Subject: Motorised camera dolly for a sports ground

Hello,

We fit out an athletics ground for a broadcaster who wants moving shots beside the home straight. We need a motorised camera dolly on rails, with a stabilised three-axis camera head. We expect to order about 12 a year for this and similar sites, each adapted to its place.

The strip beside the straight is 8 m long and 0.7 m wide. We need at least 4 m of travel there, and other sites will want longer track. The ground is uneven by up to 10 mm. Everything comes up in a lift that takes pieces up to 2.3 m long, and two people must be able to carry each load, so 35 kg at most. The site can set 16 mm ground stakes or anchors at both ends.

The head carries a 4.5 kg camera on a 1/4-20 screw, with the level lens 600 to 800 mm above the ground. The carriage must bear 150 N of equipment in all, head and battery included. Top speed is 4.17 m/s (15 km/h), reached within 1 m from rest. Pan must be endless. Tilt must reach straight up and straight down. Roll must reach a quarter turn one way, for upright pictures, and 45 degrees the other. Each of these axes should turn at 360 degrees a second.

There is no mains supply at the track. Please allow for two hours with a run every ten seconds. The crews already carry 14.4 V V-mount batteries for the camera side. Work goes on through showers.

People stand close by. We need an emergency stop at the machine and another in the operator's hand. If the control fails at full speed, the carriage must still stay on its track.

Regards,
Site integration team

The designer's answer:

**What the strip and the speed ask for**

Three 2 m track sections give 4.68 m of travel between buffers. Two would give 2.68 m, which is too short. Four would make the installation about 9.3 m long, which is too long for the strip.

With the 4.5 kg camera, and counting what turns, I estimate that 22.5 kg moves. Reaching 4.17 m/s in 1 m takes 22.5 × 4.17² / 2 = 196 N, before friction. At 4.36 m/s, the motor's top speed, the carriage holds 22.5 × 4.36² / 2 = 214 J. That energy sizes the brake and buffers.

**Where the motor goes**

| Option | Result |
|---|---|
| Motor on the carriage, driving the wheels | At a wet friction of 0.2, top speed takes 4.17² / (2 × 0.2 × 9.81) = 4.4 m. Too long, and the motor rides along |
| Rope wound up on a drum | The drum's capacity limits the track's length |
| Rope loop on a traction drum | Force doesn't depend on wheel grip, and longer track needs only a longer rope. Chosen |

The winch stands at one end and a return sheave at the other. No cable trails from the carriage.

**Making the rope grip**

A spring keeps 300 N in each run of the return loop. At the 250 N peak, the slack side of the drum falls to 50 N, so the drum must hold 6 to 1.

The rope is 4 mm and the grooves are 60 degree vees, which double the friction. At a wet friction of 0.12, two half turns hold 4.7 to 1. Three, about 560 degrees in all, hold 10 to 1. An idler leads the rope from groove to groove.

The drum's pitch diameter is 100 mm, or 25 rope diameters. Driving it straight from a 3,000 rpm motor would need a 27 mm drum, far too tight a bend. A 20:72 toothed belt closes the gap.

- Rated force: 1.27 N m × 3.6 × 0.92 / 0.05 m = 84 N.
- Peak force: 3.8 N m gives about 250 N, or 11.1 m/s². Top speed then takes 0.78 m.

The tension spring has 5 mm wire and a rate of 8.8 N/mm. Pressed from 160 to 92 mm, it gives 600 N. The sheave's slider takes up 130 mm of rope.

**Stopping before the end, and at it**

A 12 N m spring-applied brake gives 240 N at the rope. From 4.36 m/s the carriage runs 220 mm before the brake bites and 890 mm after, 1,110 mm in all. Each kilogram more would add 40 mm. The overtravel switches act 1,197 mm before the far buffer and 1,482 mm before the near one, which leaves room for 2 kg more in the head, with 7 mm to spare at the far end. The mass is an estimate and the brake's torque a rating, so the run must be measured before release, and the switches moved in if it is longer. Past a switch, the carriage may approach that end at up to 1 m/s.

If all that fails, a 350 J hydraulic buffer with a 150 mm stroke takes the blow. At its full rating it pushes with 350 / 0.15 = 2.3 kN. A solid block inside each end member backs the tube wall there. A 20 mm rib under each base carries the post's moment towards both ties. The track only rests on its wedges, so both bases have 17 mm holes for the site's stakes.

**Staying on the rails**

Four waisted wheels sit on 40 mm round rail heads, so each wheel is guided from both sides. The wheelbase is 610 mm.

A full-speed buffer stop averages 214 / 0.15 = 1.4 kN, or 63 m/s². The camera alone then tips the carriage with 4.5 × 63 × 0.51 m = 145 N m, against about 60 N m from its weight. Four rollers therefore run under the rail heads with 1 mm of clearance.

The frame is 800 × 600 mm, in 50 × 25 × 2 tube. The 150 N deck load puts about 7 N m into each of two middle members, or 3 N/mm² at the boss holes.

**A head that turns without gears**

Gears would add play at the lens. At 60 rpm a direct drive is practical, so pan, roll and tilt share one motor design, 56 mm across.

| Axis | Needed | Given |
|---|---|---|
| Travel | 196 N plus friction | 84 N rated, 250 N peak |
| Pan, roll, tilt | 0.35 N m holds 4.5 kg that is 8 mm off balance | 0.35 N m rated, 1.0 N m peak |

Balancing is therefore essential. The pan and tilt arms slide 14 mm each way, the roll arm 20 mm and the camera plate 25 mm.

At peak acceleration the camera, 0.21 m above the pan bearings, gives 10.5 N m. The arms bring this to about 13 N m. Over a 19 mm bearing spacing that is 684 N, against a static rating of 1,260 N.

Roll runs from -95 to +240 degrees and tilt from -145 to +214, both with hard stops. Hand-worked bolts lock the axes for balancing.

**Materials and processes for twelve a year**

Moulds for carbon arms would not pay at this number, so the arms are milled from plate.

| Pieces | Material | Process and what it asks |
|---|---|---|
| Rails, ties, frame tubes | 6063-T6 | Sawn profile, drilled in jigs: one section along the length |
| Frame joints | as the tubes, with 6061-T6 fittings | TIG welded; cross tubes have 4 mm vents |
| Bases, winch deck, straps, switch plates | 6061-T6, 8 mm | Laser-cut flat, then drilled |
| Drum, idler, sheave, wheel flanges, riser base and discs | 6061-T6 | Turned; bearing seats open to the faces |
| Wheel treads, rollers | Acetal | Turned |
| Wheel axles, drum shaft | Stainless 303 | Turned; wheel axles ground for their bearings |
| Head's motor shafts | 42CrMo4 | Turned, blackened |
| Motor bases and bells | 6061-T6 | Turned, then milled, anodised |
| Head arms, 30 × 12 mm | 6061-T6 | Profiled from plate, anodised |
| Head body and covers | PA12 | Sintered; no tools |
| Winch hood and panels | 5052-H32, 2 mm | Laser-cut, bent, powder-coated |
| Packing boards | Plywood | Laser-cut |

Bought parts include the 400 W servo and driver, brake, belt, bearings, buffers, frameless motors, slip ring, batteries, switches and levelling wedges.

**Power and leads**

The winch has its own 48 V, 10 Ah battery. A V-mount battery on the riser feeds the head. A slip ring makes pan endless, and the harness passes through 10 mm bores in the roll and tilt shafts.

Two stop buttons and both overtravel switches lie in one latching loop, which, once broken, switches off the brake's coil and the contactor. Any stop needs a reset at the pendant.

Were the winch's four M12 sockets alike, crossed leads could disable an overtravel stop. Each lead therefore has a code of its own, at the winch and at its switch: A for the near switch, B for the home switch, D for the far one and T for the pendant.

**From bench to strip, and back for service**

1. Weld the frame, then fit wheels, axles and retaining rollers.
2. Build the motors and the head. Pass each harness through its shaft before closing the covers.
3. Build the track sections, winch and return unit on the bench.
4. On site, lay and level the sections, strap them together from above and roll the carriage on from the open end.
5. Screw on the end units, stake them down, reeve the rope with the winch hood and the sheave's guard off, and set the spring to 92 mm.
6. Fit camera and battery, balance each axis with the power off, open the locks and run over the home switch.

For service, the hood lifts off, and each wheel comes out once its two axle screws are undone. The foam side pad covers the key hole of the far left wheel, so its cable ties are cut first.

**Check against the brief**

| Target | Verdict |
|---|---|
| 8 × 0.7 m strip | Met: 7.26 × 0.61 m, slider run out, hand pendant aside |
| 4 m travel, extendable | Met: 4.68 m |
| 10 mm uneven ground | Met: taking out a packing board lowers a tie 10 mm, and sliding its wedge about 8 mm more |
| Pieces to 2.3 m | Met: 2.05 m with the joint spigots |
| Loads to 35 kg | Met by estimate: both end units together are 28 kg, the carriage 16 kg and a track section about 8 kg; to be weighed |
| 16 mm stakes | Met: two holes at each end |
| 1/4-20 camera screw, V-mount battery | Met |
| Lens at 600 to 800 mm | Met: 709 mm |
| 150 N on the carriage | Met at rest, with 3 N/mm². Not shown for a buffer blow, which tips the load: the middle members and their boss welds must be worked out for it |
| 4.17 m/s within 1 m | Calculated at 0.78 m without friction; to be tested |
| Head ranges | Pan and tilt met. Upright pictures missed with a level lens: the roll axis rises 38 degrees, so the picture turns by 52 degrees at most. Roll must change places with tilt and turn about the lens, since a merely level roll axis would line tilt up with pan at a quarter turn; clearance and steadiness straight up and down must then be worked out anew |
| 360 degrees a second, 4.5 kg camera | To be tested |
| Two hours on batteries | To be tested |
| Showers | Missed: the winch is hooded, but the head has no seals and needs a rain cover. We must supply one that leaves all three axes free, and test it under a spray, together with the winch, whose hood has open rope slots |
| Two emergency stops | Met; they stop the winch only, and the head goes on holding the camera |
| Stays on track if control fails | Buffer energy is sufficient, even with the motor still pushing: 214 + 250 × 0.15 = 252 J against 350 J; to be tested with the stakes set |

A trade-off that I accept:

- On this short track, full speed lasts about 2.0 m outward and 1.7 m back, because of the slow zones.

To put right or check before release:
- A full-speed buffer blow would load the head's bearings well past their static rating. They must be inspected or replaced afterwards. At the buffer's full 2.3 kN, or 102 m/s², each would take 684 × 102 / 11.1 = 6.3 kN with people close by, so the bearings and the plastic body under them must be made to bear that blow. The far overtravel switch allows for 2 kg of added weight; anything over that would lengthen the braking run too far. The brief asks for 150 N of equipment at full speed, so the mass that then moves must be worked out, and the switch moved in by 40 mm for each kilogram beyond those 2, together with the home switch, which stands only 90 mm further in.
- The gate drivers' pin numbers must be checked against the data sheet before boards are ordered.

To the buyer: the model that follows doesn't yet have the roll axis along the lens, the rain cover or the stronger head bearings and body. Bearings and body hold up its release because people stand beside the track, and the roll axis and the cover because you asked for upright pictures and for work through showers.

design.py (build123d, millimetres) builds the pieces and their assembly, and ends with product, the parts list, where each made piece names the folder of its shop programs. Its other words: bodies: what moves as one, the first standing still; joins: how the copies of a body hold; joints: a tree, each at 0 in the pose drawn; stops: copies that meet at the end of a range; couples: gears, screws, belts and cables; followers: pushed along until they touch; springs: their two ends; cables: drawn only; order: each copy with the way it comes from, and how far; show: about six seconds of the product at work; pushed: stays until it is moved on; carries: the load of its use; yearly: how many are made in a year; spec: the ratings, loads, sizes and flows of such a product; drives: what moves each axis; tools: tool points with their payload. Part 1 of 5:

FILE: design.py
"""Rope-towed rail camera track, winch, return unit, carriage, riser and three-axis gimbal."""

import functools
import math

from build123d import *


# ---------------------------------------------------------------- track
GAUGE, RAIL_L, SECTIONS, TRACK_START = 490, 2000, 3, -1040
TRACK_END = TRACK_START + SECTIONS * RAIL_L  # more sections and a longer rope go between the end ones
HEAD_D, HEAD_BORE, HEAD_Z, WEB = 40, 36, 72, 4
FOOT_W, FOOT_H, ROOF_H, FOOT_WALL, FOOT_FLOOR = 32, 30, 42, 2, 5
TIE_L, TIE_W, TIE_H, TIE_WALL = 524, 50, 25, 2
SECTION_TIES = (TIE_W / 2, RAIL_L / 2, RAIL_L - TIE_W / 2)  # a section leaves the works as a ladder, with a tie at each end
RAIL_HOLE = 12.5  # to each side of a tie's middle
RAIL_HOLES = [y + s * RAIL_HOLE for y in SECTION_TIES for s in (-1, 1)]
TIE_NUT_X, TIE_NUT_D, STRAP_W = 110, 9, 30  # rivet nuts take all that is screwed on from above on site
SPIGOT_L = 90
PACK_W, PACK_L, PACK_T, PACK_X = 92, 245, 10, 252
WEDGE_W, WEDGE_L, WEDGE_T, WEDGE_LAND, WEDGE_RIB = 76, 240, 15, 70, 12
TIE_Z = PACK_T + WEDGE_T
RAIL_Z = TIE_Z + TIE_H

# ---------------------------------------------------------------- both ends: y runs outward from the rails' ends
BASE_T, BASE_X, BASE_FRONT, END_TIE = 8, 140, -TIE_W, 420
BASE_HOLES = [(s * TIE_NUT_X, y) for y in (-TIE_W / 2, END_TIE) for s in (-1, 1)]
STAKE_D, STAKES = 17, [(-115, 25), (115, 25)]  # for the site's 16 mm ground stakes or anchors, which take the drive's and the buffers' push
POST_W, POST_L, POST_H, POST_Y = 40, 60, 145, 60
POST_HOLES = [(x, y) for x in (-10, 10) for y in (-20, 20)]
BASE_RIB_T, BASE_RIB_Y, BASE_RIB_HOLES = 20, (2, END_TIE - 27), [(-10, 380), (10, 380)]  # it carries the buffer's 290 N m from tie to tie
WINDOW_W, WINDOW_Z = 18, (36, 98)
BUFFER_D, BUFFER_ROD, BUFFER_IN, BUFFER_BODY, BUFFER_STROKE, BUFFER_CAP = 25, 10, 80, 130, 150, 20
BUFFER_REACH = BUFFER_BODY + BUFFER_STROKE + BUFFER_CAP
BUFFER_TIP = POST_Y - POST_L / 2 - BUFFER_REACH
# With the rated payload and all that turns, 22.5 kg move. From the motor's top speed, 4.36 m/s, they run 220 until the brake bites and 890 against its 240 N. Each kilogram more adds 40, and 2 kg are allowed for.
BRAKE_RUN = 1210
SENSOR_W, SENSOR_EAR, SENSOR_H, SENSOR_PORT = 40, 26, 50, 20
MAGNET_D, MAGNET_T = 20, 6  # under the far retainer bar; it throws each switch across 11 mm, and the switch stays thrown until it passes back
SENSOR_Y = BRAKE_RUN - BUFFER_TIP - RAIL_L / 2  # from a section's middle tie toward the return end
HOME_Y = SENSOR_Y + 90
LEAD_D, LEAD_X, LEAD_PLUG_L = 3.5, -222, 40
ROPE_D, PITCH_D, ROPE_Z = 4, 100, 58
LOOP_X = PITCH_D / 2

# ---------------------------------------------------------------- winch, with its y from WINCH_AT
WINCH_AT, WINCH_X, WINCH_Y = (0, 130), 200, (-5, 450)
# The rope grips by three half turns in 60 degree grooves, over an idler: 560 degrees hold 10 to 1 when wet, and 250 N on 300 N of tension ask 6 to 1.
DRUM_Y, DRUM_L, GROOVES, GROOVE_PITCH, GROOVE_ANGLE, GROOVE_DEPTH = 190, 40, 3, 10, 60, 6
DRUM_D, DRUM_Z, DRUM_SPACER_D, DRUM_SPACER_L = PITCH_D + GROOVE_DEPTH, ROPE_Z - GROOVE_PITCH, 24, 16
IDLER_Y, IDLER_PITCH_D, IDLER_W = 85, 80, 30
IDLER_D, IDLER_Z = IDLER_PITCH_D + GROOVE_DEPTH, DRUM_Z + (DRUM_L - IDLER_W) / 2
KEEPER_D, KEEPER_L, KEEPER_GAP = 12, 80, 1  # they keep a slack rope in its grooves
KEEPERS = [(LOOP_X, y + s * (d / 2 + KEEPER_GAP + KEEPER_D / 2)) for y, s, d in ((DRUM_Y, 1, DRUM_D), (IDLER_Y, -1, IDLER_D))]
SHAFT_D, SHAFT_Z, STUB_D, STUB_L = 20, 9, 15, 19.7
KEYS = [(6, 59, 28, SHAFT_D), (6, 161, 22, SHAFT_D), (5, 207, 14, STUB_D)]  # DIN 6885: width, middle, length, shaft
UNIT_PITCH, UNIT_FLANGE, UNIT_H = 71, 11, 22
PILLAR_D, PILLAR_L = 20, 136
PILLARS = [(x, y) for x in (-98, 118) for y in (127, 253)]
DECK_X, DECK_Y, DECK_NOSE = (-110, 132), (115, 265), 22
DECK_Z = BASE_T + PILLAR_L
BELT_PITCH, BELT_W, BELT_CENTRES, BIG_TEETH, SMALL_TEETH = 5, 15, 115, 72, 20  # HTD 475-5M
PULLEY_Z, PULLEY_H = DECK_Z + BASE_T + 4, 19
SERVO_X, SERVO_W, SERVO_L, SERVO_FLANGE, SERVO_PILOT, SERVO_SHAFT, SERVO_BOLTS = LOOP_X - BELT_CENTRES, 60, 120, 8, 50, 14, 70
SERVO_PORTS, SERVO_PORT_Y, SERVO_PLUG_L = (-80, -110), 38, 24  # power and encoder; they face the free room behind the deck
BRAKE_LIFT, BRAKE_PLATE_R, BRAKE_D, BRAKE_H, BRAKE_BOLTS, ROTOR_D, ROTOR_Z = 40, 72, 102, 43, 90, 77, (6, 26)
BRAKE_Z = DECK_Z + BASE_T + BRAKE_LIFT
SHAFT_L = BRAKE_Z + BASE_T + ROTOR_Z[0] + STUB_L - SHAFT_Z  # the brake's hub is screwed down on the stub's shoulder
HOOD_X, HOOD_Y, HOOD_H, HOOD_FOOT, SHEET, BEND_R = 180, (20, 428), 250, 20, 2, 3
HOOD_HOLES = [(s * (HOOD_X + 12), y) for s in (-1, 1) for y in (HOOD_Y[0] + 30, HOOD_Y[1] - 30)]
PANEL_W, PANEL_H, PANEL_HOLE_X, PANEL_HOLE_Y = 355, HOOD_H - SHEET, 150, 12
LIP_W, LIP_DROP, LIP_HOLE_X, CLINCH_HOLE = 346, 8, 90, 5.4
ROOF_HOLES = [(s * LIP_HOLE_X, y) for y in (HOOD_Y[0] + PANEL_HOLE_Y, HOOD_Y[1] - PANEL_HOLE_Y) for s in (-1, 1)]
ROPE_SLOT, PORT_X, PORT_ROWS = (8, 38, 84), -122, (24, 54, 84)  # sockets for the near, the home and the far switch
STOP_AT, MAIN_AT, CHARGE_AT, AERIAL_AT, PENDANT_PORT = (-90, 190), (0, 190), (60, 190), (120, 190), (120, 100)
PENDANT, PENDANT_AT = (68, 120, 55), (0, 640)
# each unit's middle, and its two screws from there
PACK_AT, PACK_EARS = (60, 370), (110, 0)
DRIVER_AT, DRIVER_EARS = (-150, 195), (0, 68)
CONTACTOR_AT, CONTACTOR_EARS = (153, 152), (0, 26)
FUSE_AT, FUSE_EARS = (153, 235), (0, 32)
RESISTOR_AT, RESISTOR_EARS = (30, 293), (62, 0)
EAR_T = 3
EAR_HOLES = [(x + s * a, y + s * b) for (x, y), (a, b) in ((PACK_AT, PACK_EARS), (DRIVER_AT, DRIVER_EARS), (CONTACTOR_AT, CONTACTOR_EARS), (FUSE_AT, FUSE_EARS), (RESISTOR_AT, RESISTOR_EARS)) for s in (-1, 1)]
CONTROL_AT, CONTROL_SIZE, CONTROL_LIFT, PCB = (-118, 356), (84, 96), 12, 1.6
CONTROL_HOLES = [(x, y) for x in (-37, 37) for y in (-43, 43)]
CONTROL_PLUGS = {"brake": (-27, -42), "contactor": (-17.5, -42), "can": (-5, -42), "switches": (17, -42), "supply": (24, 42), "stop": (12, 42), "pendant": (-2, 42), "speed": (-16, 42), "aerial": (-24, 24)}
SWITCH_WAYS = {"home": -5, "far": 0, "near": 5}  # the three track switches share one six-way plug; each pair of ways from its middle
SUPPLY_WAY, SUPPLY_PIN_TOP = 4, 19  # the supply's two pins, from its plug's middle and from the board's underside

# ---------------------------------------------------------------- return unit
RETURN_WAIST, RETURN_NECK = (-80, 28), (60, END_TIE - TIE_W / 2)
SHEAVE_Y, SHEAVE_D, SHEAVE_W, SHEAVE_GROOVE = 200, 110, 20, 7
GUARD_D, GUARD_BORE, GUARD_LIFT, GUARD_ROOF, GUARD_SLOT_H = 120, 113, 3, 3, 17
SLIDER_W, SLIDER_Y, SLIDER_H, UPSTAND_L, UPSTAND_H = 36, (-32, 80), 20, 16, 62
SLIDER_TRAVEL, GUIDE_Y, GUIDE_D, GUIDE_L = (-10, 65), (-20, 56), 12, 8.5  # outward, it takes up 130 of rope
ANCHOR_Y, ANCHOR_W, ANCHOR_L, ANCHOR_HOLES = 367, 40, 40, [(x, y) for x in (-12, 12) for y in (-12, 12)]
SPRING_WIRE, SPRING_D, SPRING_COILS, SPRING_FREE, SPRING_L = 5, 45, 11, 160, 92  # 8.8 N/mm: 600 N, or 300 in each run of the rope
SPRING_SEAT_T, TENSION_ROD_L = 3, 330

# ---------------------------------------------------------------- carriage
FRAME_W, FRAME_L, TUBE_W, TUBE_H, TUBE_WALL, CAP_T = 600, 800, 25, 50, 2, 5
RIB_PITCH, RIB_W, RIB_DEPTH = 12.5, 1.4, 0.4
WHEEL_Y, WHEEL_D, WAIST_D, WHEEL_W, FLANGE_T, TREAD_R = 305, 100, 76, 50, 3, 21
HUB_D, AXLE_D, SPACER_D, SPACER_L, SHIM_T, KEY_HOLE = 36, 10, 14, 4.5, 0.5, 15  # the shims set the gauge and fill the welded pocket
AXLE_Z = RAIL_Z + HEAD_Z + HEAD_D / 2 + WAIST_D / 2
FRAME_TOP, FRAME_BOTTOM = AXLE_Z + TUBE_H / 2, AXLE_Z - TUBE_H / 2
BEAM_X, CROSS_L, POCKET = (FRAME_W - TUBE_W) / 2, FRAME_W - 2 * TUBE_W, WHEEL_W + 2 * (SPACER_L + SHIM_T)
END_Y, NEAR_Y, FAR_Y = 377.5, -162.5, 207.5
SUPPORT_X = GAUGE / 2 - POCKET / 2 - TUBE_W / 2
NEAR_SPAN, FAR_SPAN = (-END_Y + TUBE_W / 2, NEAR_Y - TUBE_W / 2), (FAR_Y + TUBE_W / 2, END_Y - TUBE_W / 2)
CHEEK_T, CHEEK_RISE, CHEEK_CORNER, STANDOFF_L = 5, 23, 20, 15
CHEEK_HOLE = (-343, 39)
STRIKE_L, STRIKE_W, STRIKE_H = 60, 20, 45
BAR_L, BAR_W, BAR_T, BAR_POST_X, BAR_POST_D, BAR_POST_L, BAR_POST_PILOT = 424, 30, 8, 160, 18, 22, 12
BAR_TOP = FRAME_BOTTOM - BAR_POST_L
ROLLER_X, ROLLER_D, ROLLER_H, ROLLER_GAP = 199.5, 58, 24, 8
ROLLER_TOP = BAR_TOP - BAR_T - ROLLER_GAP
LUG_FOOT, LUG_W, LUG_H, LUG_REACH, LUG_HOLE_X = (64, 28, 8), 12, 20, 32, 22
PAD_T, PAD_Y, PAD_TIES = 10, (112, 420), (188, 358)
ROLL_PAD_D, ROLL_PAD_BORE, ROLL_PAD_X, ROLL_PAD_Z, ROLL_PAD_TIES = 60, 22, (-272, -72), 198, (-178, -135)

# ---------------------------------------------------------------- plate, riser and battery
RISER_Y, PLATE_W, PLATE_L, PLATE_T, PLATE_R = -12, 210, 200, 12, 10
MOUNT_X, MOUNT_Y, BOSS_D, BOSS_H, BOSS_PILOT = 87, 76, 22, 14, 16
MOUNTS = [(x, y) for x in (-MOUNT_X, MOUNT_X) for y in (-MOUNT_Y, MOUNT_Y)]
PLATE_Z = FRAME_TOP + BOSS_H
RISER_D, RISER_BASE_H, RISER_BORE, RISER_ROOF, RISER_PILOT = 106, 53, 60, 10, 24
RISER_FOOT_R, RISER_TOP_R = 37, 21  # screw circles
LOWER_T, UPPER_T, COLUMN_D, COLUMN_L, COLUMN_R, COLUMN_START = 21, 11, 16, 75, 42, 55
LOWER_Z = PLATE_Z + PLATE_T + RISER_BASE_H
UPPER_Z = LOWER_Z + LOWER_T + COLUMN_L
HOLDER_L, HOLDER_W, HOLDER_H, HOLDER_Z, HOLDER_SLIT, HOLDER_SCREW, HOLDER_HOLE = 108, 24, 22, 327, 56, 22, 6.5
V_PLATE, V_PLATE_Z, BATTERY, BATTERY_Z, V_WEDGE_Z = (14, 78, 130), 367, (40, 92, 150), 368, 378

# ---------------------------------------------------------------- gimbal
PAN, ROLL_RISE, TILT = -6, 38, -5
ADAPTER_X, ADAPTER_Y, ADAPTER_H, ADAPTER_FLOOR, ADAPTER_DOWEL, ADAPTER_NOSE = 25, (-27, 35), 31, 12, 16, 20
ADAPTER_HOLES, ADAPTER_SINK = [(x, y) for x in (-17, 17) for y in (-20, 24)], 7
JACK_AT, POWER_AT = (10, 21), (-4, 21)
ADAPTER_Z = UPPER_Z + UPPER_T
BODY_Z, BODY_H, BODY_WALL, BODY_DECK = ADAPTER_Z + ADAPTER_H, 42, 3, 5
# height, half width, back, front, corner radius
BODY_ROWS = [(0, 23, -27, 31, 8), (12, 23, -29, 30, 9), (24, 24, -28.5, 28.5, 14), (35, 27.5, -28.2, 28.2, 24), (BODY_H, 28, -28, 28, 27.5)]
SIDE_RAIL_X, SIDE_RAIL_Z, SIDE_HOLES, SIDE_PORT_Z = 29, (15, 39), [(-7, 22), (7, 22)], 30
SCREEN_Y, SCREEN_Z, STICKS = -31, 27, [(-7, 10), (7, 10)]
MAIN_SIZE, MAIN_Y, MAIN_Z, MAIN_HOLE = (36, 34), 2, 12, 14.5
MAIN_PLUGS = {"supply": (-11.5, -6.2), "pan": (8, -13), "ring": (-8, -13), "panel": (0, 13), "left": (-12, 13), "right": (12, 13)}
SLIP_D, SLIP_L, SLIP_FLANGE, SLIP_HOLES, SLIP_ROTOR_D, SLIP_ROTOR_TOP = 12.5, 19.5, 2, [(-8.5, 0), (8.5, 0)], 5, 8
# one motor serves pan, roll and tilt; its z runs from the back of the base to the output
MOTOR_D, MOTOR_L, MOTOR_BASE_H, MOTOR_BOSS, MOTOR_BOSS_TOP = 56, 40, 13, 27, 32.5
# 4.5 kg at the winch's peak put 13 N m on a pair of bearings: 690 N on each, whose static rating is 1260
POCKET_D, POCKET_H, RECESS_D, BEARING_Z = 39, 5, 25, (8.5, 27.5)
STATOR_D, STATOR_Z, RING_ID, RING_OD, RING_Z, BELL_RIM, BELL_ROOF = 42.4, (16.7, 30.7), 43, 48.5, (16.2, 31.2), 13.6, 33
SPINDLE_D, SPINDLE_BORE, SPINDLE_NECK, SPINDLE_FLANGE, SPINDLE_FLANGE_T, LEAD_AT, LEAD_HOLE = 15, 10, 12, 22, 2, (-13.5, 9.8), 4
MOTOR_HOLES = [(x, y) for x in (-9, 9) for y in (-19.8, 19.8)]
DRIVER_D, DRIVER_BORE, DRIVER_T, DRIVER_PAD, PLUG_Y = 38.5, 16, 1, 0.5, 13
DRIVER_HOLES = [(-11.5, -11), (11.5, 11)]
ROLL_RANGE, TILT_RANGE = (-95, 240), (-145, 214)  # the controller's; the hard stops lie 3 to 4 degrees further
# A lug inside the bell's skirt meets a pin in the base. Tilt's pin rolls on in an arc, so that it stops after a full turn
SKIRT_R, STOP_LUG_W, STOP_LUG_ANGLE, STOP_R, STOP_PIN, STOP_ROLLER, STOP_SINK, STOP_FLOAT = 27, 3, 45, 24.4, (4, 8), 5, 2.2, 12
ROLL_BELL, TILT_BELL = 90, ROLL_RISE - 90  # how each bell stands on its base when the camera is level
ROLL_STOP_ANGLE, TILT_STOP_ANGLE = STOP_LUG_ANGLE + 180 + ROLL_BELL + sum(ROLL_RANGE) / 2, STOP_LUG_ANGLE + 180 + TILT_BELL - sum(TILT_RANGE) / 2
# A bolt on each base slides into a notch of the bell, and locks the axis
LOCK_R, LOCK_W, LOCK_TONGUE, LOCK_T, LOCK_GRIP, LOCK_Z, LOCK_TRAVEL, LOCK_SCREW_Z, LOCK_SHOULDER = 25.5, 16, 8, 3.5, 7, (0.4, 12.6), 3.5, 8.3, 4
NOTCH_H, NOTCH_ANGLES = 3.3, (90, 270 - ROLL_BELL, 270 - TILT_BELL)
ARM_W, ARM_T, ARM_EDGE, CLAMP_T, CLAMP_PLAY = 30, 12, 1, 3.5, 0.1
CAP_HOLES = [(x, y) for x in (-21, 21) for y in (-9, 9)]
VEE_DEPTH, KNOB_DROP = 2.2, 0.3  # a knob's cone runs in a vee in the arm's flank, and wedges the arm down in its slot
SEAT_R, SEAT_T, SEAT_STEP, SEAT_WINDOW, SEAT_SLOT, COVER_X, COVER_T, COVER_W = 24.2, 7, 26, (15, 33), 36, 11, 3.5, 33
PRINT_PLAY = 0.3
PAN_BASE_Z = BODY_Z + BODY_H
PAN_ARM_Z = PAN_BASE_Z + MOTOR_L
CENTRE_H, ROLL_REACH, TILT_REACH = 190, 153, 72  # pan arm to where the axes cross, and from there to the two outputs
PAN_AHEAD, PAN_SLIDE, ROLL_SLIDE, TILT_SLIDE = 26, 14, 20, 14  # balanced, the axes cross ahead of the pan axis; each arm slides so far both ways
PAN_NOSE, ELBOW_R, PAN_CHANNEL = 50 - PAN_AHEAD, 6.5, (12, 7)
PAN_COVER_END = -PAN_AHEAD - PAN_SLIDE - MOTOR_D / 2 - 2
ROLL_TAIL, ROLL_CHANNEL, LID_T, LINER_W, ARM_BEND = -46, (7, 22), 3, 13, ELBOW_R + ARM_T / 2
ROLL_LINE = [(78, -ROLL_REACH + ARM_T / 2), (103, -110), (103, -54), (TILT_REACH + MOTOR_L + ARM_T / 2, -36)]  # corners of the arm's middle line
TILT_TOP, TILT_TAIL, BEAM_Z, BEAM_END, TILT_CHANNEL, SENSOR_Z = 26, -90, (-65, -50), -70, (16, 7), -64
LID_HOLES = [(0, -79.5), (4.5, -34)]
CAMERA_X, CAMERA_Y, BEAM_HOLE_PITCH = -27, -3, 12
CLAMP_W, CLAMP_L, CLAMP_FLOOR, CLAMP_WALL, CLAMP_LIP = 68, 56, 7, 9, 3
RELEASE_AT, RELEASE_PIN, RELEASE_BITE, RELEASE_STROKE, RAMP_R = (16, 22), 3, 2, 3, 5.2
SHOE_W, SHOE_T, SHOE_Y, SHOE_LAND, SHOE_TRAVEL, SHOE_PLAY, SHOE_LEAD = 50, 10, (-58, 62), 1.5, 25, 0.05, (2, 8)  # 50 mm video plate, 60 degree dovetail
PACKER, TRIPOD_Y = (38, 44, 16), -27
SHOE_Z = BEAM_Z[1] + CLAMP_FLOOR
CAMERA_Z = SHOE_Z + SHOE_T + PACKER[2]
CAMERA, CAMERA_BACK, LENS_Z, RADIO, RADIO_Z = (122, 45, 71), -50, 32, (70, 78, 23), 76

# ---------------------------------------------------------------- standard parts
PITCH = {2: 0.4, 2.5: 0.45, 3: 0.5, 4: 0.7, 5: 0.8, 6: 1, 8: 1.25, 10: 1.5}
CLEAR = {2: 2.4, 2.5: 2.9, 3: 3.4, 4: 4.5, 5: 5.5, 6: 6.6, 8: 9, 10: 11}
CAP_HEAD = {2: (3.8, 1.5), 2.5: (4.5, 2), 3: (5.5, 2.5), 4: (7, 3), 5: (8.5, 4), 6: (10, 5), 8: (13, 6), 10: (16, 8)}
BEARINGS = {6000: (10, 15.1, 26, 8), 626: (6, 10.2, 19, 6), 6802: (15, 17.9, 24, 5), 6804: (20, 23.8, 32, 7)}  # bore, inner ring, outside, width
QUARTER, THREE_EIGHTHS = (6.35, 1.27), (9.525, 1.5875)  # 1/4-20 and 3/8-16 UNC
LEAD_IN, POINT = 0.5, 0.3  # chamfer of bores and shafts; a drill's point, in diameters
EDGE_BREAK = 0.3  # on cut edges that a hand meets

X, Y, Z = Vector(1, 0, 0), Vector(0, 1, 0), Vector(0, 0, 1)
CUT, COMMON = Mode.SUBTRACT, Mode.INTERSECT
SIDE, FRONT = Plane.YZ, Plane.XZ  # sketches (y, z) raised along +x, and (x, z) raised along -y
FEATURES = {}


# ================================================================ features
def piece(make):
    """Builds a piece once, and keeps its holes and its turned profile with it."""
    @functools.cache
    def built(*sizes):
        FEATURES.update(holes=[], profile=None)
        part = make(*sizes)
        part.holes, part.profile = FEATURES["holes"], FEATURES["profile"]
        return part
    return built


def rounded(points, closed=True):
    """Edges through (a, b) corners; a third number rounds that corner, or chamfers it if negative."""
    at, runs = [Vector(*p[:2]) for p in points], []
    for i, p in enumerate(points):
        size = p[2] if len(p) > 2 else 0
        if not size:
            runs.append([at[i]])
            continue
        back, on = (at[i - 1] - at[i]).normalized(), (at[(i + 1) % len(at)] - at[i]).normalized()
        half = math.acos(back.dot(on)) / 2
        leg = size / math.tan(half) if size > 0 else -size
        crown = [at[i] + (back + on).normalized() * (size / math.sin(half) - size)] if size > 0 else []
        runs.append([at[i] + back * leg, *crown, at[i] + on * leg])
    edges = []
    for i, run in enumerate(runs):
        if len(run) > 1:
            edges.append(Edge.make_three_point_arc(*run) if len(run) == 3 else Edge.make_line(*run))
        following = runs[(i + 1) % len(runs)][0]
        if (closed or i < len(runs) - 1) and (following - run[-1]).length > 1e-6:
            edges.append(Edge.make_line(run[-1], following))
    return Wire(edges)


def outline(points, plane=Plane.XY):
    return plane * Face(rounded(points))


def rectangle(x, y, r=0):
    """Corners of a rectangle; a single number is a width about zero."""
    (x0, x1), (y0, y1) = [s if isinstance(s, tuple) else (-s / 2, s / 2) for s in (x, y)]
    return [(x0, y0, r), (x1, y0, r), (x1, y1, r), (x0, y1, r)]


def band(line, width, r=0):
    """Corners of a strip of even width along a line of points, its bends rounded to r on the middle."""
    at, sides = [Vector(*p) for p in line], ([], [])
    for i, p in enumerate(at):
        ways = [(b - a).normalized() for a, b in zip(at[max(i - 1, 0):i + 1], at[max(i, 1):i + 2])]
        along = (ways[0] + ways[-1]).normalized()
        turn = ways[0].cross(ways[-1]).Z
        for side, s in zip(sides, (1, -1)):
            q = p + Z.cross(along) * (s * width / 2 / along.dot(ways[0]))
            side.append((q.X, q.Y, r - s * math.copysign(width / 2, turn) if r and abs(turn) > 1e-6 else 0))
    return sides[0] + sides[1][::-1]


def ring_of(r, count, start=0):
    return [(r * math.cos(math.radians(start + k * 360 / count)), r * math.sin(math.radians(start + k * 360 / count))) for k in range(count)]


def polar(r, angle):
    return ring_of(r, 1, angle)[0]


def prism(points, span, plane=Plane.XY, mode=Mode.ADD):
    low, high = span if isinstance(span, tuple) else (-span / 2, span / 2)
    extrude(outline(points, plane.offset(low)), high - low, dir=plane.z_dir, mode=mode)


def block(x, y, span, r=0, plane=Plane.XY, mode=Mode.ADD):
    prism(rectangle(x, y, r), span, plane, mode)


def seat(at, out=Z):
    return Plane(origin=at, z_dir=out).location


def rod(at, along, d, length, mode=Mode.ADD):
    with Locations(seat(at, along)):
        Cylinder(d / 2, length, align=(Align.CENTER, Align.CENTER, Align.MIN), mode=mode)


def hexagon(flats):
    return ring_of(flats / math.sqrt(3), 6)


def turned(points, at=Location(), mode=Mode.ADD):
    """Revolves (radius, z) corners about z."""
    FEATURES["profile"] = FEATURES.get("profile") or points
    revolve(at * outline(points, FRONT), Axis.Z.located(at), mode=mode)


def sleeve(bore, d, length, edge=0.3):
    turned([(bore / 2, 0), (d / 2, 0, -edge), (d / 2, length, -edge), (bore / 2, length)])


def drilled(at, along, d, depth, blind=False, sink=0, counterbore=None, ream=False, thread=None):
    """A hole; sink is a countersink's diameter, counterbore is (diameter, depth), thread is (diameter, pitch, depth)."""
    at, along = Vector(at), Vector(along).normalized()
    FEATURES["holes"].append(dict(at=tuple(at), along=tuple(along), d=d, depth=depth, blind=blind, sink=sink, counterbore=counterbore, ream=ream, thread=thread))
    wide = thread[0] if thread else d
    mouth = [(sink / 2, 0), (wide / 2, (sink - wide) / 2)] if sink else [(wide / 2, 0)]
    if counterbore:
        mouth = [(counterbore[0] / 2, 0), (counterbore[0] / 2, counterbore[1]), (wide / 2, counterbore[1])]
    floor = [(wide / 2, thread[2]), (d / 2, thread[2]), (d / 2, depth)] if thread and blind else [(wide / 2, depth)]
    place = seat(at, along)
    revolve(place * outline([(0, 0), *mouth, *floor, (0, depth + POINT * d * blind)], FRONT), Axis(at, along), mode=CUT)


def tapped(at, along, size, depth, blind=True):
    """A thread, metric coarse or (diameter, pitch); a blind one is drilled three pitches deeper."""
    d, pitch = size if isinstance(size, tuple) else (size, PITCH[size])
    drilled(at, along, round((d - pitch) * 20 + 0.01) / 20, depth + 3 * pitch * blind, blind, thread=(d, pitch, depth))


def plate_holes(size, points, thickness=BASE_T, tap=True):
    for x, y in points:
        if tap:
            tapped((x, y, thickness), -Z, size, thickness, blind=False)
        else:
            drilled((x, y, thickness), -Z, CLEAR[size], thickness)


def break_edges(normal):
    """Breaks the edges of the flat faces that stand square to an axis: a plate's two faces, a profile's two ends."""
    chamfer(faces().filter_by(normal).edges(), EDGE_BREAK)


def break_sheet_edges():
    """Breaks the edges of a bent blank's cut faces, which are one thickness wide."""
    cut = [face for face in faces() if face.area < SHEET * sum(edge.length for edge in face.edges()) / 2]
    chamfer([edge for face in faces() if face not in cut for edge in face.edges() if any(edge in rim.edges() for rim in cut)], EDGE_BREAK)


def around(middle, offsets):
    return [(middle[0] + x, middle[1] + y) for x, y in offsets]


# ================================================================ standard parts
@piece
def cap_screw(d, length):
    head, key = CAP_HEAD[d]
    with BuildPart() as p:
        turned([(0, -length), (d / 2, -length, -d / 10), (d / 2, 0), (head / 2, 0), (head / 2, d, -d / 12), (0, d)])
        prism(hexagon(key), (d * 0.45, d), mode=CUT)
    return p.part


@piece
def sunk_screw(d, length):
    with BuildPart() as p:
        turned([(0, -length), (d / 2, -length, -d / 10), (d / 2, -0.62 * d), (1.12 * d, 0), (0, 0)])
        prism(hexagon(0.62 * d), (-0.44 * d, 0), mode=CUT)
    return p.part


@piece
def button_screw(d, length):
    with BuildPart() as p:
        turned([(0, -length), (d / 2, -length, -d / 10), (d / 2, 0), (0.95 * d, 0), (0.95 * d, 0.1 * d), (0.75 * d, 0.4 * d), (0.4 * d, 0.55 * d), (0, 0.55 * d)])
        prism(hexagon(0.6 * d), (0.2 * d, 0.55 * d), mode=CUT)
    return p.part


@piece
def set_screw(d, length):
    with BuildPart() as p:
        turned([(0, -length), (d / 2, -length, -d / 10), (d / 2, 0), (0, 0)])
        prism(hexagon(d / 2), (-0.5 * d, 0), mode=CUT)
    return p.part


@piece
def threaded_rod(d, length):
    with BuildPart() as p:
        turned([(0, -length), (d / 2, -length, -0.6), (d / 2, 0), (0, 0)])
    return p.part


@piece
def plain_screw(d, length, head, height):
    with BuildPart() as p:
        turned([(0, -length), (d / 2, -length, -d / 10), (d / 2, 0), (head / 2, 0), (head / 2, height, height / 3), (0, height)])
        prism(hexagon(0.6 * d), (0.35 * height, height), mode=CUT)
    return p.part


@piece
def nut(d, flats, height, collar=0):
    with BuildPart() as p:
        prism(hexagon(flats), (0, height))
        turned([(0, 0), (flats / 2, 0), (0.6 * flats, 0.1 * flats), (0.6 * flats, height - 0.1 * flats), (flats / 2, height), (0, height)], mode=COMMON)
        if collar:
            rod((0, 0, height), Z, 0.9 * flats, collar)
        rod((0, 0, 0), Z, d, height + collar, CUT)
    return p.part


@piece
def hex_bolt(d, length, flats, height):
    with BuildPart() as p:
        prism(hexagon(flats), (0, height))
        turned([(0, 0), (0.6 * flats, 0), (0.6 * flats, height - 0.1 * flats), (flats / 2, height), (0, height)], mode=COMMON)
        turned([(0, -length), (d / 2, -length, -d / 10), (d / 2, 0), (0, 0)])
    return p.part


@piece
def clinch_nut():
    with BuildPart() as p:
        turned([(2, -0.9), (CLINCH_HOLE / 2, -0.9), (CLINCH_HOLE / 2, 0), (3.95, 0), (3.95, 2), (2, 2)])
    return p.part


@piece
def rivet_nut():  # as set, with its flush head and the fold behind the tube's wall
    r, fold = TIE_NUT_D / 2, -TIE_WALL - 1.5
    with BuildPart() as p:
        turned([(3, 0), (r + 0.5, 0), (r, -0.5), (r, -TIE_WALL), (r + 1.5, -TIE_WALL), (r + 1.5, fold), (r, fold), (r, -13), (3, -13)])
    return p.part


@piece
def wing_nut():
    with BuildPart() as p:
        turned([(0, 0), (8, 0), (6.4, 10.4), (0, 10.4)])
        prism([(-7, 3.7), (7, 3.7), (20, 18.4), (13.6, 20.8), (5, 10.4), (-5, 10.4), (-13.6, 20.8), (-20, 18.4)], 3.2, FRONT)
        rod((0, 0, 0), Z, 8, 21, CUT)
    return p.part


@piece
def washer(bore, d, thickness):
    with BuildPart() as p:
        rod((0, 0, 0), Z, d, thickness)
        rod((0, 0, 0), Z, bore, thickness, CUT)
    return p.part


@piece
def dowel(d, length):
    with BuildPart() as p:
        turned([(0, 0), (d / 2, 0, -d / 10), (d / 2, length, -d / 10), (0, length)])
    return p.part


@piece
def insert(d, length):
    with BuildPart() as p:
        rod((0, 0, 0), -Z, d + 1, length)
        rod((0, 0, 0), -Z, d, length, CUT)
    return p.part


@piece
def outer_ring(number):
    _, inner, outside, width = BEARINGS[number]
    with BuildPart() as p:
        sleeve(inner + 0.3, outside, width)
    return p.part


def inner_ring(number):
    bore, inner, _, width = BEARINGS[number]
    return washer(bore, inner, width)


def bearing_seat(number, tight=0.012):
    """Diameter and depth of the bore that grips an outer ring: N7 in aluminium."""
    return BEARINGS[number][2] - tight, BEARINGS[number][3]


@piece
def parallel_key(width, length):
    with BuildPart() as p:
        block(width, length, (0, width), width / 2, SIDE)
    return p.part


# ================================================================ track
def rail_foot():
    return [(-FOOT_W / 2, 0, 1), (FOOT_W / 2, 0, 1), (FOOT_W / 2, FOOT_H, 1), (WEB / 2, ROOF_H, 3), (WEB / 2, HEAD_Z - HEAD_BORE / 2), (-WEB / 2, HEAD_Z - HEAD_BORE / 2), (-WEB / 2, ROOF_H, 3), (-FOOT_W / 2, FOOT_H, 1)]


@piece
def make_rail():
    half = FOOT_W / 2 - FOOT_WALL
    with BuildPart() as p:
        prism(rail_foot(), (-RAIL_L, 0), FRONT)
        rod((0, 0, HEAD_Z), Y, HEAD_D, RAIL_L)
        rod((0, 0, HEAD_Z), Y, HEAD_BORE, RAIL_L, CUT)
        prism([(-half, FOOT_FLOOR, 1), (half, FOOT_FLOOR, 1), (half, FOOT_H - 1, 1), (0, ROOF_H - 0.5, 3), (-half, FOOT_H - 1, 1)], (-RAIL_L, 0), FRONT, CUT)
        break_edges(Axis.Y)
        for y in RAIL_HOLES:
            tapped((0, y, 0), Z, 5, FOOT_FLOOR, blind=False)
    return p.part


@piece
def make_rail_spigot():  # lines the heads up at a joint
    with BuildPart() as p:
        sleeve(HEAD_BORE - 6, HEAD_BORE - 0.4, SPIGOT_L, 1.5)
    return p.part


@piece
def make_cross_tie():
    with BuildPart() as p:
        block(TIE_W, (0, TIE_H), TIE_L, 1, SIDE)
        block(TIE_W - 2 * TIE_WALL, (TIE_WALL, TIE_H - TIE_WALL), TIE_L, 0, SIDE, CUT)
        break_edges(Axis.X)
        for x, y in [(s * GAUGE / 2, t * RAIL_HOLE) for s in (-1, 1) for t in (-1, 1)]:
            drilled((x, y, TIE_H), -Z, CLEAR[5], TIE_WALL)
            drilled((x, y, 0), Z, 10, TIE_WALL)  # lets the screw's head in
        for x in (-TIE_NUT_X, TIE_NUT_X):
            drilled((x, 0, TIE_H), -Z, TIE_NUT_D, TIE_WALL, sink=TIE_NUT_D + 1)
    return p.part


@piece
def make_joint_strap():  # holds two sections' end ties together
    with BuildPart() as p:
        block(STRAP_W, TIE_W + STRAP_W, (0, BASE_T), 8)
        plate_holes(6, [(0, -TIE_W / 2), (0, TIE_W / 2)], tap=False)
    return p.part


@piece
def make_packing_board():
    with BuildPart() as p:
        block(PACK_W, (0, PACK_L), (0, PACK_T), 2)
    return p.part


@piece
def make_wedge():
    with BuildPart() as p:
        prism([(0, 0), (WEDGE_L, 0), (WEDGE_L, 3), (WEDGE_LAND, WEDGE_T), (0, WEDGE_T)], WEDGE_W, SIDE)
        for k in range(-2, 3):  # grooves between its ribs
            prism([(WEDGE_LAND - 10, WEDGE_T), (WEDGE_LAND, WEDGE_T - 1.5), (WEDGE_L, 1.5), (WEDGE_L, WEDGE_T)], (k * WEDGE_RIB - 2, k * WEDGE_RIB + 2), SIDE, CUT)
    return p.part


# ================================================================ both ends
SENSOR_HOLES = [(-SENSOR_EAR, 0), (SENSOR_EAR, 0)]


def end_holes():
    for at in STAKES:
        rod((*at, 0), Z, STAKE_D, BASE_T, CUT)
    break_edges(Axis.Z)
    plate_holes(6, BASE_HOLES, tap=False)
    plate_holes(6, BASE_RIB_HOLES)
    plate_holes(8, around((0, POST_Y), POST_HOLES), tap=False)


@piece
def make_base_rib():
    with BuildPart() as p:
        block(POST_W, BASE_RIB_Y, (0, BASE_RIB_T))
        plate_holes(8, around((0, POST_Y), POST_HOLES), BASE_RIB_T, tap=False)
        plate_holes(6, BASE_RIB_HOLES, BASE_RIB_T, tap=False)
    return p.part


@piece
def make_switch_plate():
    left, right, half, end = -TIE_NUT_X - STRAP_W / 2, -TIE_NUT_X + STRAP_W / 2, STRAP_W / 2, -HOME_Y - SENSOR_EAR - 10
    with BuildPart() as p:
        prism([(left, end, 8), (right, end, 8), (right, -half, 30), (-left, -half, 8), (-left, half, 8), (left, half, 8)], (0, BASE_T))
        break_edges(Axis.Z)
        plate_holes(6, [(-TIE_NUT_X, 0), (TIE_NUT_X, 0)], tap=False)
        plate_holes(5, [(-TIE_NUT_X, s * SENSOR_EAR - y) for y in (SENSOR_Y, HOME_Y) for s in (-1, 1)])
    return p.part


BUFFER_Z = AXLE_Z - RAIL_Z - BASE_T


@piece
def make_buffer_post():
    with BuildPart() as p:
        block(POST_W, POST_L, (0, POST_H))
        block(WINDOW_W, WINDOW_Z, POST_L, WINDOW_W / 2, FRONT, CUT)  # the tow rope passes here
        tapped((0, -POST_L / 2, BUFFER_Z), Y, (BUFFER_D, 1.5), POST_L, blind=False)
        for x, y in POST_HOLES:
            tapped((x, y, 0), Z, 8, 20)
    return p.part


@piece
def make_buffer():
    with BuildPart() as p:
        turned([(0, -BUFFER_IN), (BUFFER_D / 2, -BUFFER_IN, -1), (BUFFER_D / 2, BUFFER_BODY, -1), (BUFFER_ROD / 2, BUFFER_BODY), (BUFFER_ROD / 2, BUFFER_REACH - BUFFER_CAP), (11, BUFFER_REACH - BUFFER_CAP), (11, BUFFER_REACH, 3), (0, BUFFER_REACH)])
        prism(hexagon(32), (0, 8))
    return p.part


def ears(reach, width, thickness=EAR_T, size=4):
    """The foot of a unit, with a screw hole at each end."""
    a, b = reach
    block(2 * a + 14 if a else width, 2 * b + 14 if b else width, (0, thickness), 3)
    plate_holes(size, [(-a, -b), (a, b)], thickness, tap=False)


@piece
def make_track_switch():
    with BuildPart() as p:
        ears((SENSOR_EAR, 0), SENSOR_W, 8, 5)
        block(SENSOR_W, SENSOR_W, (0, SENSOR_H), 4)
        rod((0, SENSOR_W / 2, SENSOR_PORT), Y, 12, 12)
    return p.part


@piece
def make_lead_socket():  # M12 x 1 connector, IEC 61076-2-101, or 61076-2-111 for code T
    with BuildPart() as p:
        turned([(0, -10), (6, -10), (6, 0), (8, 0), (8, 2), (6, 2), (6, 12), (0, 12)])
    return p.part


@piece
def make_lead_plug():  # z = 0 is the end of the socket that it is screwed onto
    with BuildPart() as p:
        turned([(0, 0), (6, 0), (6, -8), (7.5, -8, -0.5), (7.5, 4), (6, 4), (6, 22), (3, LEAD_PLUG_L - 8), (0, LEAD_PLUG_L - 8)])
    return p.part


# ================================================================ winch
UNIT_HOLES = [(0, -UNIT_PITCH / 2), (0, UNIT_PITCH / 2)]
PANEL_HOLES = [(s * PANEL_HOLE_X, y) for y in (HOOD_Y[0] - PANEL_HOLE_Y, HOOD_Y[1] + PANEL_HOLE_Y) for s in (-1, 1)]
DRUM_AT, IDLER_AT, SERVO_AT = (LOOP_X, DRUM_Y), (LOOP_X, IDLER_Y), (SERVO_X, DRUM_Y)


@piece
def make_winch_base():
    step, back = [WINCH_AT[1] + y for y in WINCH_Y]
    side = [(BASE_X, BASE_FRONT, 12), (BASE_X, step, 20), (WINCH_X, step, 12), (WINCH_X, back, 12)]
    with BuildPart() as p:
        prism(side + [(-x, y, r) for x, y, r in side[::-1]], (0, BASE_T))
        end_holes()
        plate_holes(8, around(WINCH_AT, PILLARS + [IDLER_AT]), tap=False)
        plate_holes(8, around(WINCH_AT, around(DRUM_AT, UNIT_HOLES)))
        plate_holes(6, around(WINCH_AT, KEEPERS))
        plate_holes(4, around(WINCH_AT, EAR_HOLES + HOOD_HOLES + PANEL_HOLES))
        plate_holes(3, around(WINCH_AT, around(CONTROL_AT, CONTROL_HOLES)))
    return p.part


@piece
def make_winch_pillar():
    with BuildPart() as p:
        turned([(0, 0), (PILLAR_D / 2, 0, -LEAD_IN), (PILLAR_D / 2, PILLAR_L, -LEAD_IN), (0, PILLAR_L)])
        tapped((0, 0, 0), Z, 8, 20)
        tapped((0, 0, PILLAR_L), -Z, 8, 20)
    return p.part


@piece
def make_winch_deck():
    corners, nose = rectangle(DECK_X, DECK_Y, 10), IDLER_Y - 15
    with BuildPart() as p:
        prism([corners[0], (LOOP_X - DECK_NOSE, DECK_Y[0], 10), (LOOP_X - DECK_NOSE, nose, 15), (LOOP_X + DECK_NOSE, nose, 15), (LOOP_X + DECK_NOSE, DECK_Y[0], 10), *corners[1:]], (0, BASE_T))
        with BuildSketch():  # slots let the motor slide to tension the belt
            with Locations(SERVO_AT):
                SlotCenterToCenter(5, SERVO_PILOT + 0.6)
                with Locations(ring_of(SERVO_BOLTS / 2, 4, 45)):
                    SlotCenterToCenter(5, 6)
            with Locations(DRUM_AT):
                Circle(SHAFT_D / 2 + 3)
        extrude(amount=BASE_T, mode=CUT)
        plate_holes(8, PILLARS + [IDLER_AT], tap=False)
        plate_holes(8, around(DRUM_AT, UNIT_HOLES))
        plate_holes(5, around(DRUM_AT, ring_of(BRAKE_PLATE_R, 3)))
    return p.part


@piece
def make_brake_plate():
    with BuildPart() as p:
        prism([(x, y, 40) for x, y in ring_of(BRAKE_PLATE_R + 50, 3)], (0, BASE_T))
        rod((0, 0, 0), Z, SHAFT_D + 6, BASE_T, CUT)
        plate_holes(5, ring_of(BRAKE_PLATE_R, 3), tap=False)
        plate_holes(5, ring_of(BRAKE_BOLTS / 2, 3, 60))
    return p.part


def keyway(width, shaft, span):
    block((0, shaft / 2 + width / 2 - 0.2), width, span, mode=CUT)


GROOVE_SLANT = math.tan(math.radians(GROOVE_ANGLE / 2))
GROOVE_FLOOR = 2 * (ROPE_D / 2 / math.sin(math.radians(GROOVE_ANGLE / 2)) - GROOVE_DEPTH / 2) * GROOVE_SLANT  # the rope wedges half way down


def rope_grooves(d, width, count):
    """Cuts ring grooves about the middle of a wheel's width."""
    mouth = GROOVE_FLOOR / 2 + GROOVE_DEPTH * GROOVE_SLANT
    for z in groove_levels(width, count):
        turned([(d / 2 - GROOVE_DEPTH, z - GROOVE_FLOOR / 2), (d / 2, z - mouth), (d / 2, z + mouth), (d / 2 - GROOVE_DEPTH, z + GROOVE_FLOOR / 2)], mode=CUT)


def groove_levels(width, count):
    return [width / 2 + (k - (count - 1) / 2) * GROOVE_PITCH for k in range(count)]


@piece
def make_drum():
    with BuildPart() as p:
        turned([(SHAFT_D / 2, 0, -LEAD_IN), (DRUM_D / 2, 0, -1), (DRUM_D / 2, DRUM_L, -1), (SHAFT_D / 2, DRUM_L, -LEAD_IN)])
        rope_grooves(DRUM_D, DRUM_L, GROOVES)
        keyway(KEYS[0][0], SHAFT_D, (0, DRUM_L))
    return p.part


@piece
def make_idler():
    outside, width = bearing_seat(6804)
    bore, land = outside / 2, outside / 2 - 2
    with BuildPart() as p:
        turned([(land, width), (bore, width), (bore, 0, -LEAD_IN), (IDLER_D / 2, 0, -1), (IDLER_D / 2, IDLER_W, -1), (bore, IDLER_W, -LEAD_IN), (bore, IDLER_W - width), (land, IDLER_W - width)])
        rope_grooves(IDLER_D, IDLER_W, GROOVES - 1)
    return p.part


@piece
def make_idler_axle():  # shorter than the pillars, so that the deck clamps rings and spacers
    r, seat_z, top = SHAFT_D / 2 - 0.005, IDLER_Z - BASE_T, PILLAR_L - 0.3
    with BuildPart() as p:
        turned([(0, 0), (DRUM_SPACER_D / 2, 0, -LEAD_IN), (DRUM_SPACER_D / 2, seat_z), (r, seat_z), (r, top, -1), (0, top)])
        tapped((0, 0, 0), Z, 8, 20)
        tapped((0, 0, top), -Z, 8, 20)
    return p.part


@piece
def make_drum_shaft():
    r, stub = SHAFT_D / 2 - 0.005, STUB_D / 2 - 0.005
    with BuildPart() as p:
        turned([(0, 0), (r, 0, -1), (r, SHAFT_L - STUB_L, -1), (stub, SHAFT_L - STUB_L, 0.5), (stub, SHAFT_L, -1), (0, SHAFT_L)])
        for width, middle, length, d in KEYS:
            block(width, (middle - length / 2, middle + length / 2), (d / 2 - width / 2 - 0.5, d), width / 2, SIDE, CUT)
        tapped((0, 0, SHAFT_L), -Z, 5, 13)
    return p.part


@piece
def make_flange_housing():
    with BuildPart() as p:
        prism([(0, -52, 10), (31, 0, 27), (0, 52, 10), (-31, 0, 27)], (0, UNIT_FLANGE))
        rod((0, 0, 0), Z, 52, UNIT_H - 4)
        rod((0, 0, 0), Z, 32.6, UNIT_H, CUT)
        plate_holes(8, UNIT_HOLES, UNIT_FLANGE, tap=False)
    return p.part


@piece
def make_flange_insert():
    with BuildPart() as p:
        turned([(SHAFT_D / 2, 3), (16, 3), (16, UNIT_H + 2, -0.3), (SHAFT_D / 2, UNIT_H + 2)])
        tapped((16, 0, UNIT_H - 1), -X, 4, 16.5 - SHAFT_D / 2, blind=False)
    return p.part


def pulley_radius(teeth):
    return teeth * BELT_PITCH / 2 / math.pi - 0.57


@piece
def make_pulley(teeth, bore, key, hub):
    r = pulley_radius(teeth)
    with BuildPart() as p:
        with BuildSketch(Plane.XY.offset(1.5)):
            Circle(r)
            with PolarLocations(r - 0.5, teeth):
                Circle(1.6, mode=CUT)
        extrude(amount=PULLEY_H - 3)
        for z in (0, PULLEY_H - 1.5):
            rod((0, 0, z), Z, 2 * r + (5 if teeth < 30 else 0.2), 1.5)
        if hub:
            rod((0, 0, PULLEY_H), Z, 44, hub)
        rod((0, 0, 0), Z, bore, PULLEY_H + hub, CUT)
        keyway(key, bore, (0, PULLEY_H + hub))
        tapped((0, 22 if hub else r, PULLEY_H + hub / 2 if hub else PULLEY_H / 2), -Y, 4, (22 if hub else r) - bore / 2 + 0.5, blind=False)
    return p.part


@piece
def make_belt():
    with BuildPart() as p:
        for grow, mode in ((1.7, Mode.ADD), (0, CUT)):
            big, small = pulley_radius(BIG_TEETH) + grow, pulley_radius(SMALL_TEETH) + grow
            lean = (big - small) / BELT_CENTRES
            a, b = [Vector(x - lean * r, r * math.sqrt(1 - lean ** 2)) for x, r in ((0, big), (-BELT_CENTRES, small))]
            with BuildSketch():
                with BuildLine():
                    ThreePointArc(a, (big, 0), (a.X, -a.Y))
                    Line((a.X, -a.Y), (b.X, -b.Y))
                    ThreePointArc((b.X, -b.Y), (-BELT_CENTRES - small, 0), b)
                    Line(b, a)
                make_face()
            extrude(amount=BELT_W, mode=mode)
    return p.part

@piece
def make_servo_motor():  # 60 mm servo flange
    with BuildPart() as p:
        block(SERVO_W, SERVO_W, (-SERVO_FLANGE, 0), 4)
        block(SERVO_W, SERVO_W, (-SERVO_L, -SERVO_FLANGE), -18)
        rod((0, 0, 0), Z, SERVO_PILOT, 3)
        for z in SERVO_PORTS:
            block(20, (0, SERVO_PORT_Y), (z - 7, z + 7), 2)
            block(14, (SERVO_PORT_Y - 7, SERVO_PORT_Y), (z - 4, z + 4), mode=CUT)
        rod((0, 0, 3), -Z, SERVO_SHAFT + 0.4, 80, CUT)
        for x, y in ring_of(SERVO_BOLTS / 2, 4, 45):
            drilled((x, y, 0), -Z, CLEAR[5], SERVO_FLANGE)
    return p.part


@piece
def make_servo_plug():
    with BuildPart() as p:
        block(14.06, 8.06, (-6.8, 0))
        block(20, 14, (0, SERVO_PLUG_L - 8), 2)
        turned([(0, SERVO_PLUG_L - 8), (6, SERVO_PLUG_L - 8), (4.5, SERVO_PLUG_L), (0, SERVO_PLUG_L)])
    return p.part


@piece
def make_servo_shaft():
    with BuildPart() as p:
        turned([(0, -76.8), (SERVO_SHAFT / 2, -76.8), (SERVO_SHAFT / 2, 30, -LEAD_IN), (0, 30)])
        block(5, (10, 28), (0, SERVO_SHAFT / 2 + 2), 2.5, SIDE)
    return p.part


@piece
def make_brake_body():  # its rotor has 2.5 of room all round; it is centred on the hub before its screws are drawn up
    (low, high), room = ROTOR_Z, ROTOR_D / 2 + 2.5
    with BuildPart() as p:
        turned([(16, 0), (BRAKE_D / 2, 0), (BRAKE_D / 2, BRAKE_H, -1), (16, BRAKE_H), (16, low + 9.3), (room, low + 9.3), (room, low + 0.7), (16, low + 0.7)])
        plate_holes(5, ring_of(BRAKE_BOLTS / 2, 3, 60), BRAKE_H, tap=False)
    return p.part


@piece
def make_brake_rotor():
    low, high = ROTOR_Z
    with BuildPart() as p:
        turned([(STUB_D / 2, low, -0.6), (13, low), (13, low + 1), (ROTOR_D / 2, low + 1), (ROTOR_D / 2, low + 9), (13, low + 9), (13, high), (STUB_D / 2, high)])
        keyway(KEYS[2][0], STUB_D, ROTOR_Z)
    return p.part


@piece
def make_winch_hood():
    x, foot = HOOD_X - SHEET / 2, HOOD_X + HOOD_FOOT
    line = [(-foot, SHEET / 2), (-x, SHEET / 2), (-x, HOOD_H - SHEET / 2), (x, HOOD_H - SHEET / 2), (x, SHEET / 2), (foot, SHEET / 2)]
    with BuildPart() as p:
        prism(band(line, SHEET, BEND_R + SHEET / 2), (-HOOD_Y[1], -HOOD_Y[0]), FRONT)
        break_sheet_edges()
        plate_holes(4, HOOD_HOLES, SHEET, tap=False)
        for x, y in ROOF_HOLES:
            drilled((x, y, HOOD_H), -Z, CLEAR[4], SHEET)
    return p.part


def panel(rope_slots=()):
    """An end panel: its outer face on y = 0, its foot outward to -y, its lip inward."""
    width, low, high = ROPE_SLOT
    prism(band([(-HOOD_FOOT, SHEET / 2), (SHEET / 2, SHEET / 2), (SHEET / 2, PANEL_H - SHEET / 2), (HOOD_FOOT, PANEL_H - SHEET / 2)], SHEET, BEND_R + SHEET / 2), PANEL_W, SIDE)
    for s in (-1, 1):  # the lip clears the hood's bends, and is screwed to its roof
        block(tuple(sorted((s * LIP_W / 2, s * PANEL_W))), (0, HOOD_FOOT), (PANEL_H - LIP_DROP, PANEL_H), mode=CUT)
    for x in rope_slots:
        block((x - width / 2, x + width / 2), (low, high), 10, width / 2, FRONT, CUT)
    break_sheet_edges()
    plate_holes(4, [(s * PANEL_HOLE_X, -PANEL_HOLE_Y) for s in (-1, 1)], SHEET, tap=False)
    for s in (-1, 1):
        drilled((s * LIP_HOLE_X, PANEL_HOLE_Y, PANEL_H), -Z, CLINCH_HOLE, SHEET)


@piece
def make_front_panel():
    with BuildPart() as p:
        panel(rope_slots=(0, PITCH_D))
        for z in PORT_ROWS:
            drilled((PORT_X, 0, z), Y, 12.4, SHEET)
    return p.part


@piece
def make_rear_panel():
    with BuildPart() as p:
        panel()
        for (x, z), d in ((STOP_AT, 22.4), (MAIN_AT, 22.4), (CHARGE_AT, 16.4), (AERIAL_AT, 6.5), (PENDANT_PORT, 12.4)):
            drilled((x, 0, z), Y, d, SHEET)
    return p.part


@piece
def make_charge_socket():
    with BuildPart() as p:
        turned([(0, -14), (6, -14), (6, -8), (8, -8), (8, 0), (9.5, 0), (9.5, 2), (8, 2), (8, 7, -0.5), (6.5, 7), (6.5, -2), (0, -2)])
    return p.part


@piece
def make_stop_button():
    with BuildPart() as p:
        turned([(0, -42), (10, -42), (10, -14), (11, -14), (11, 0), (15, 0), (15, 8), (10, 8), (10, 16), (20, 16), (20, 28, 8), (0, 28)])
    return p.part


@piece
def make_pendant():
    width, length, height = PENDANT
    with BuildPart() as p:
        block(width, length, (0, height), 6)
        turned([(0, 0), (15, 0), (15, 8), (10, 8), (10, 16), (20, 16), (20, 28, 8), (0, 28)], Pos(0, length / 4, height))
        turned([(0, 0), (15, 0), (15, 10), (12, 10), (12, 8), (0, 8)], Pos(0, -length / 4, height))
        rod((0, -length / 2, height / 2), -Y, 16, 18)
    return p.part
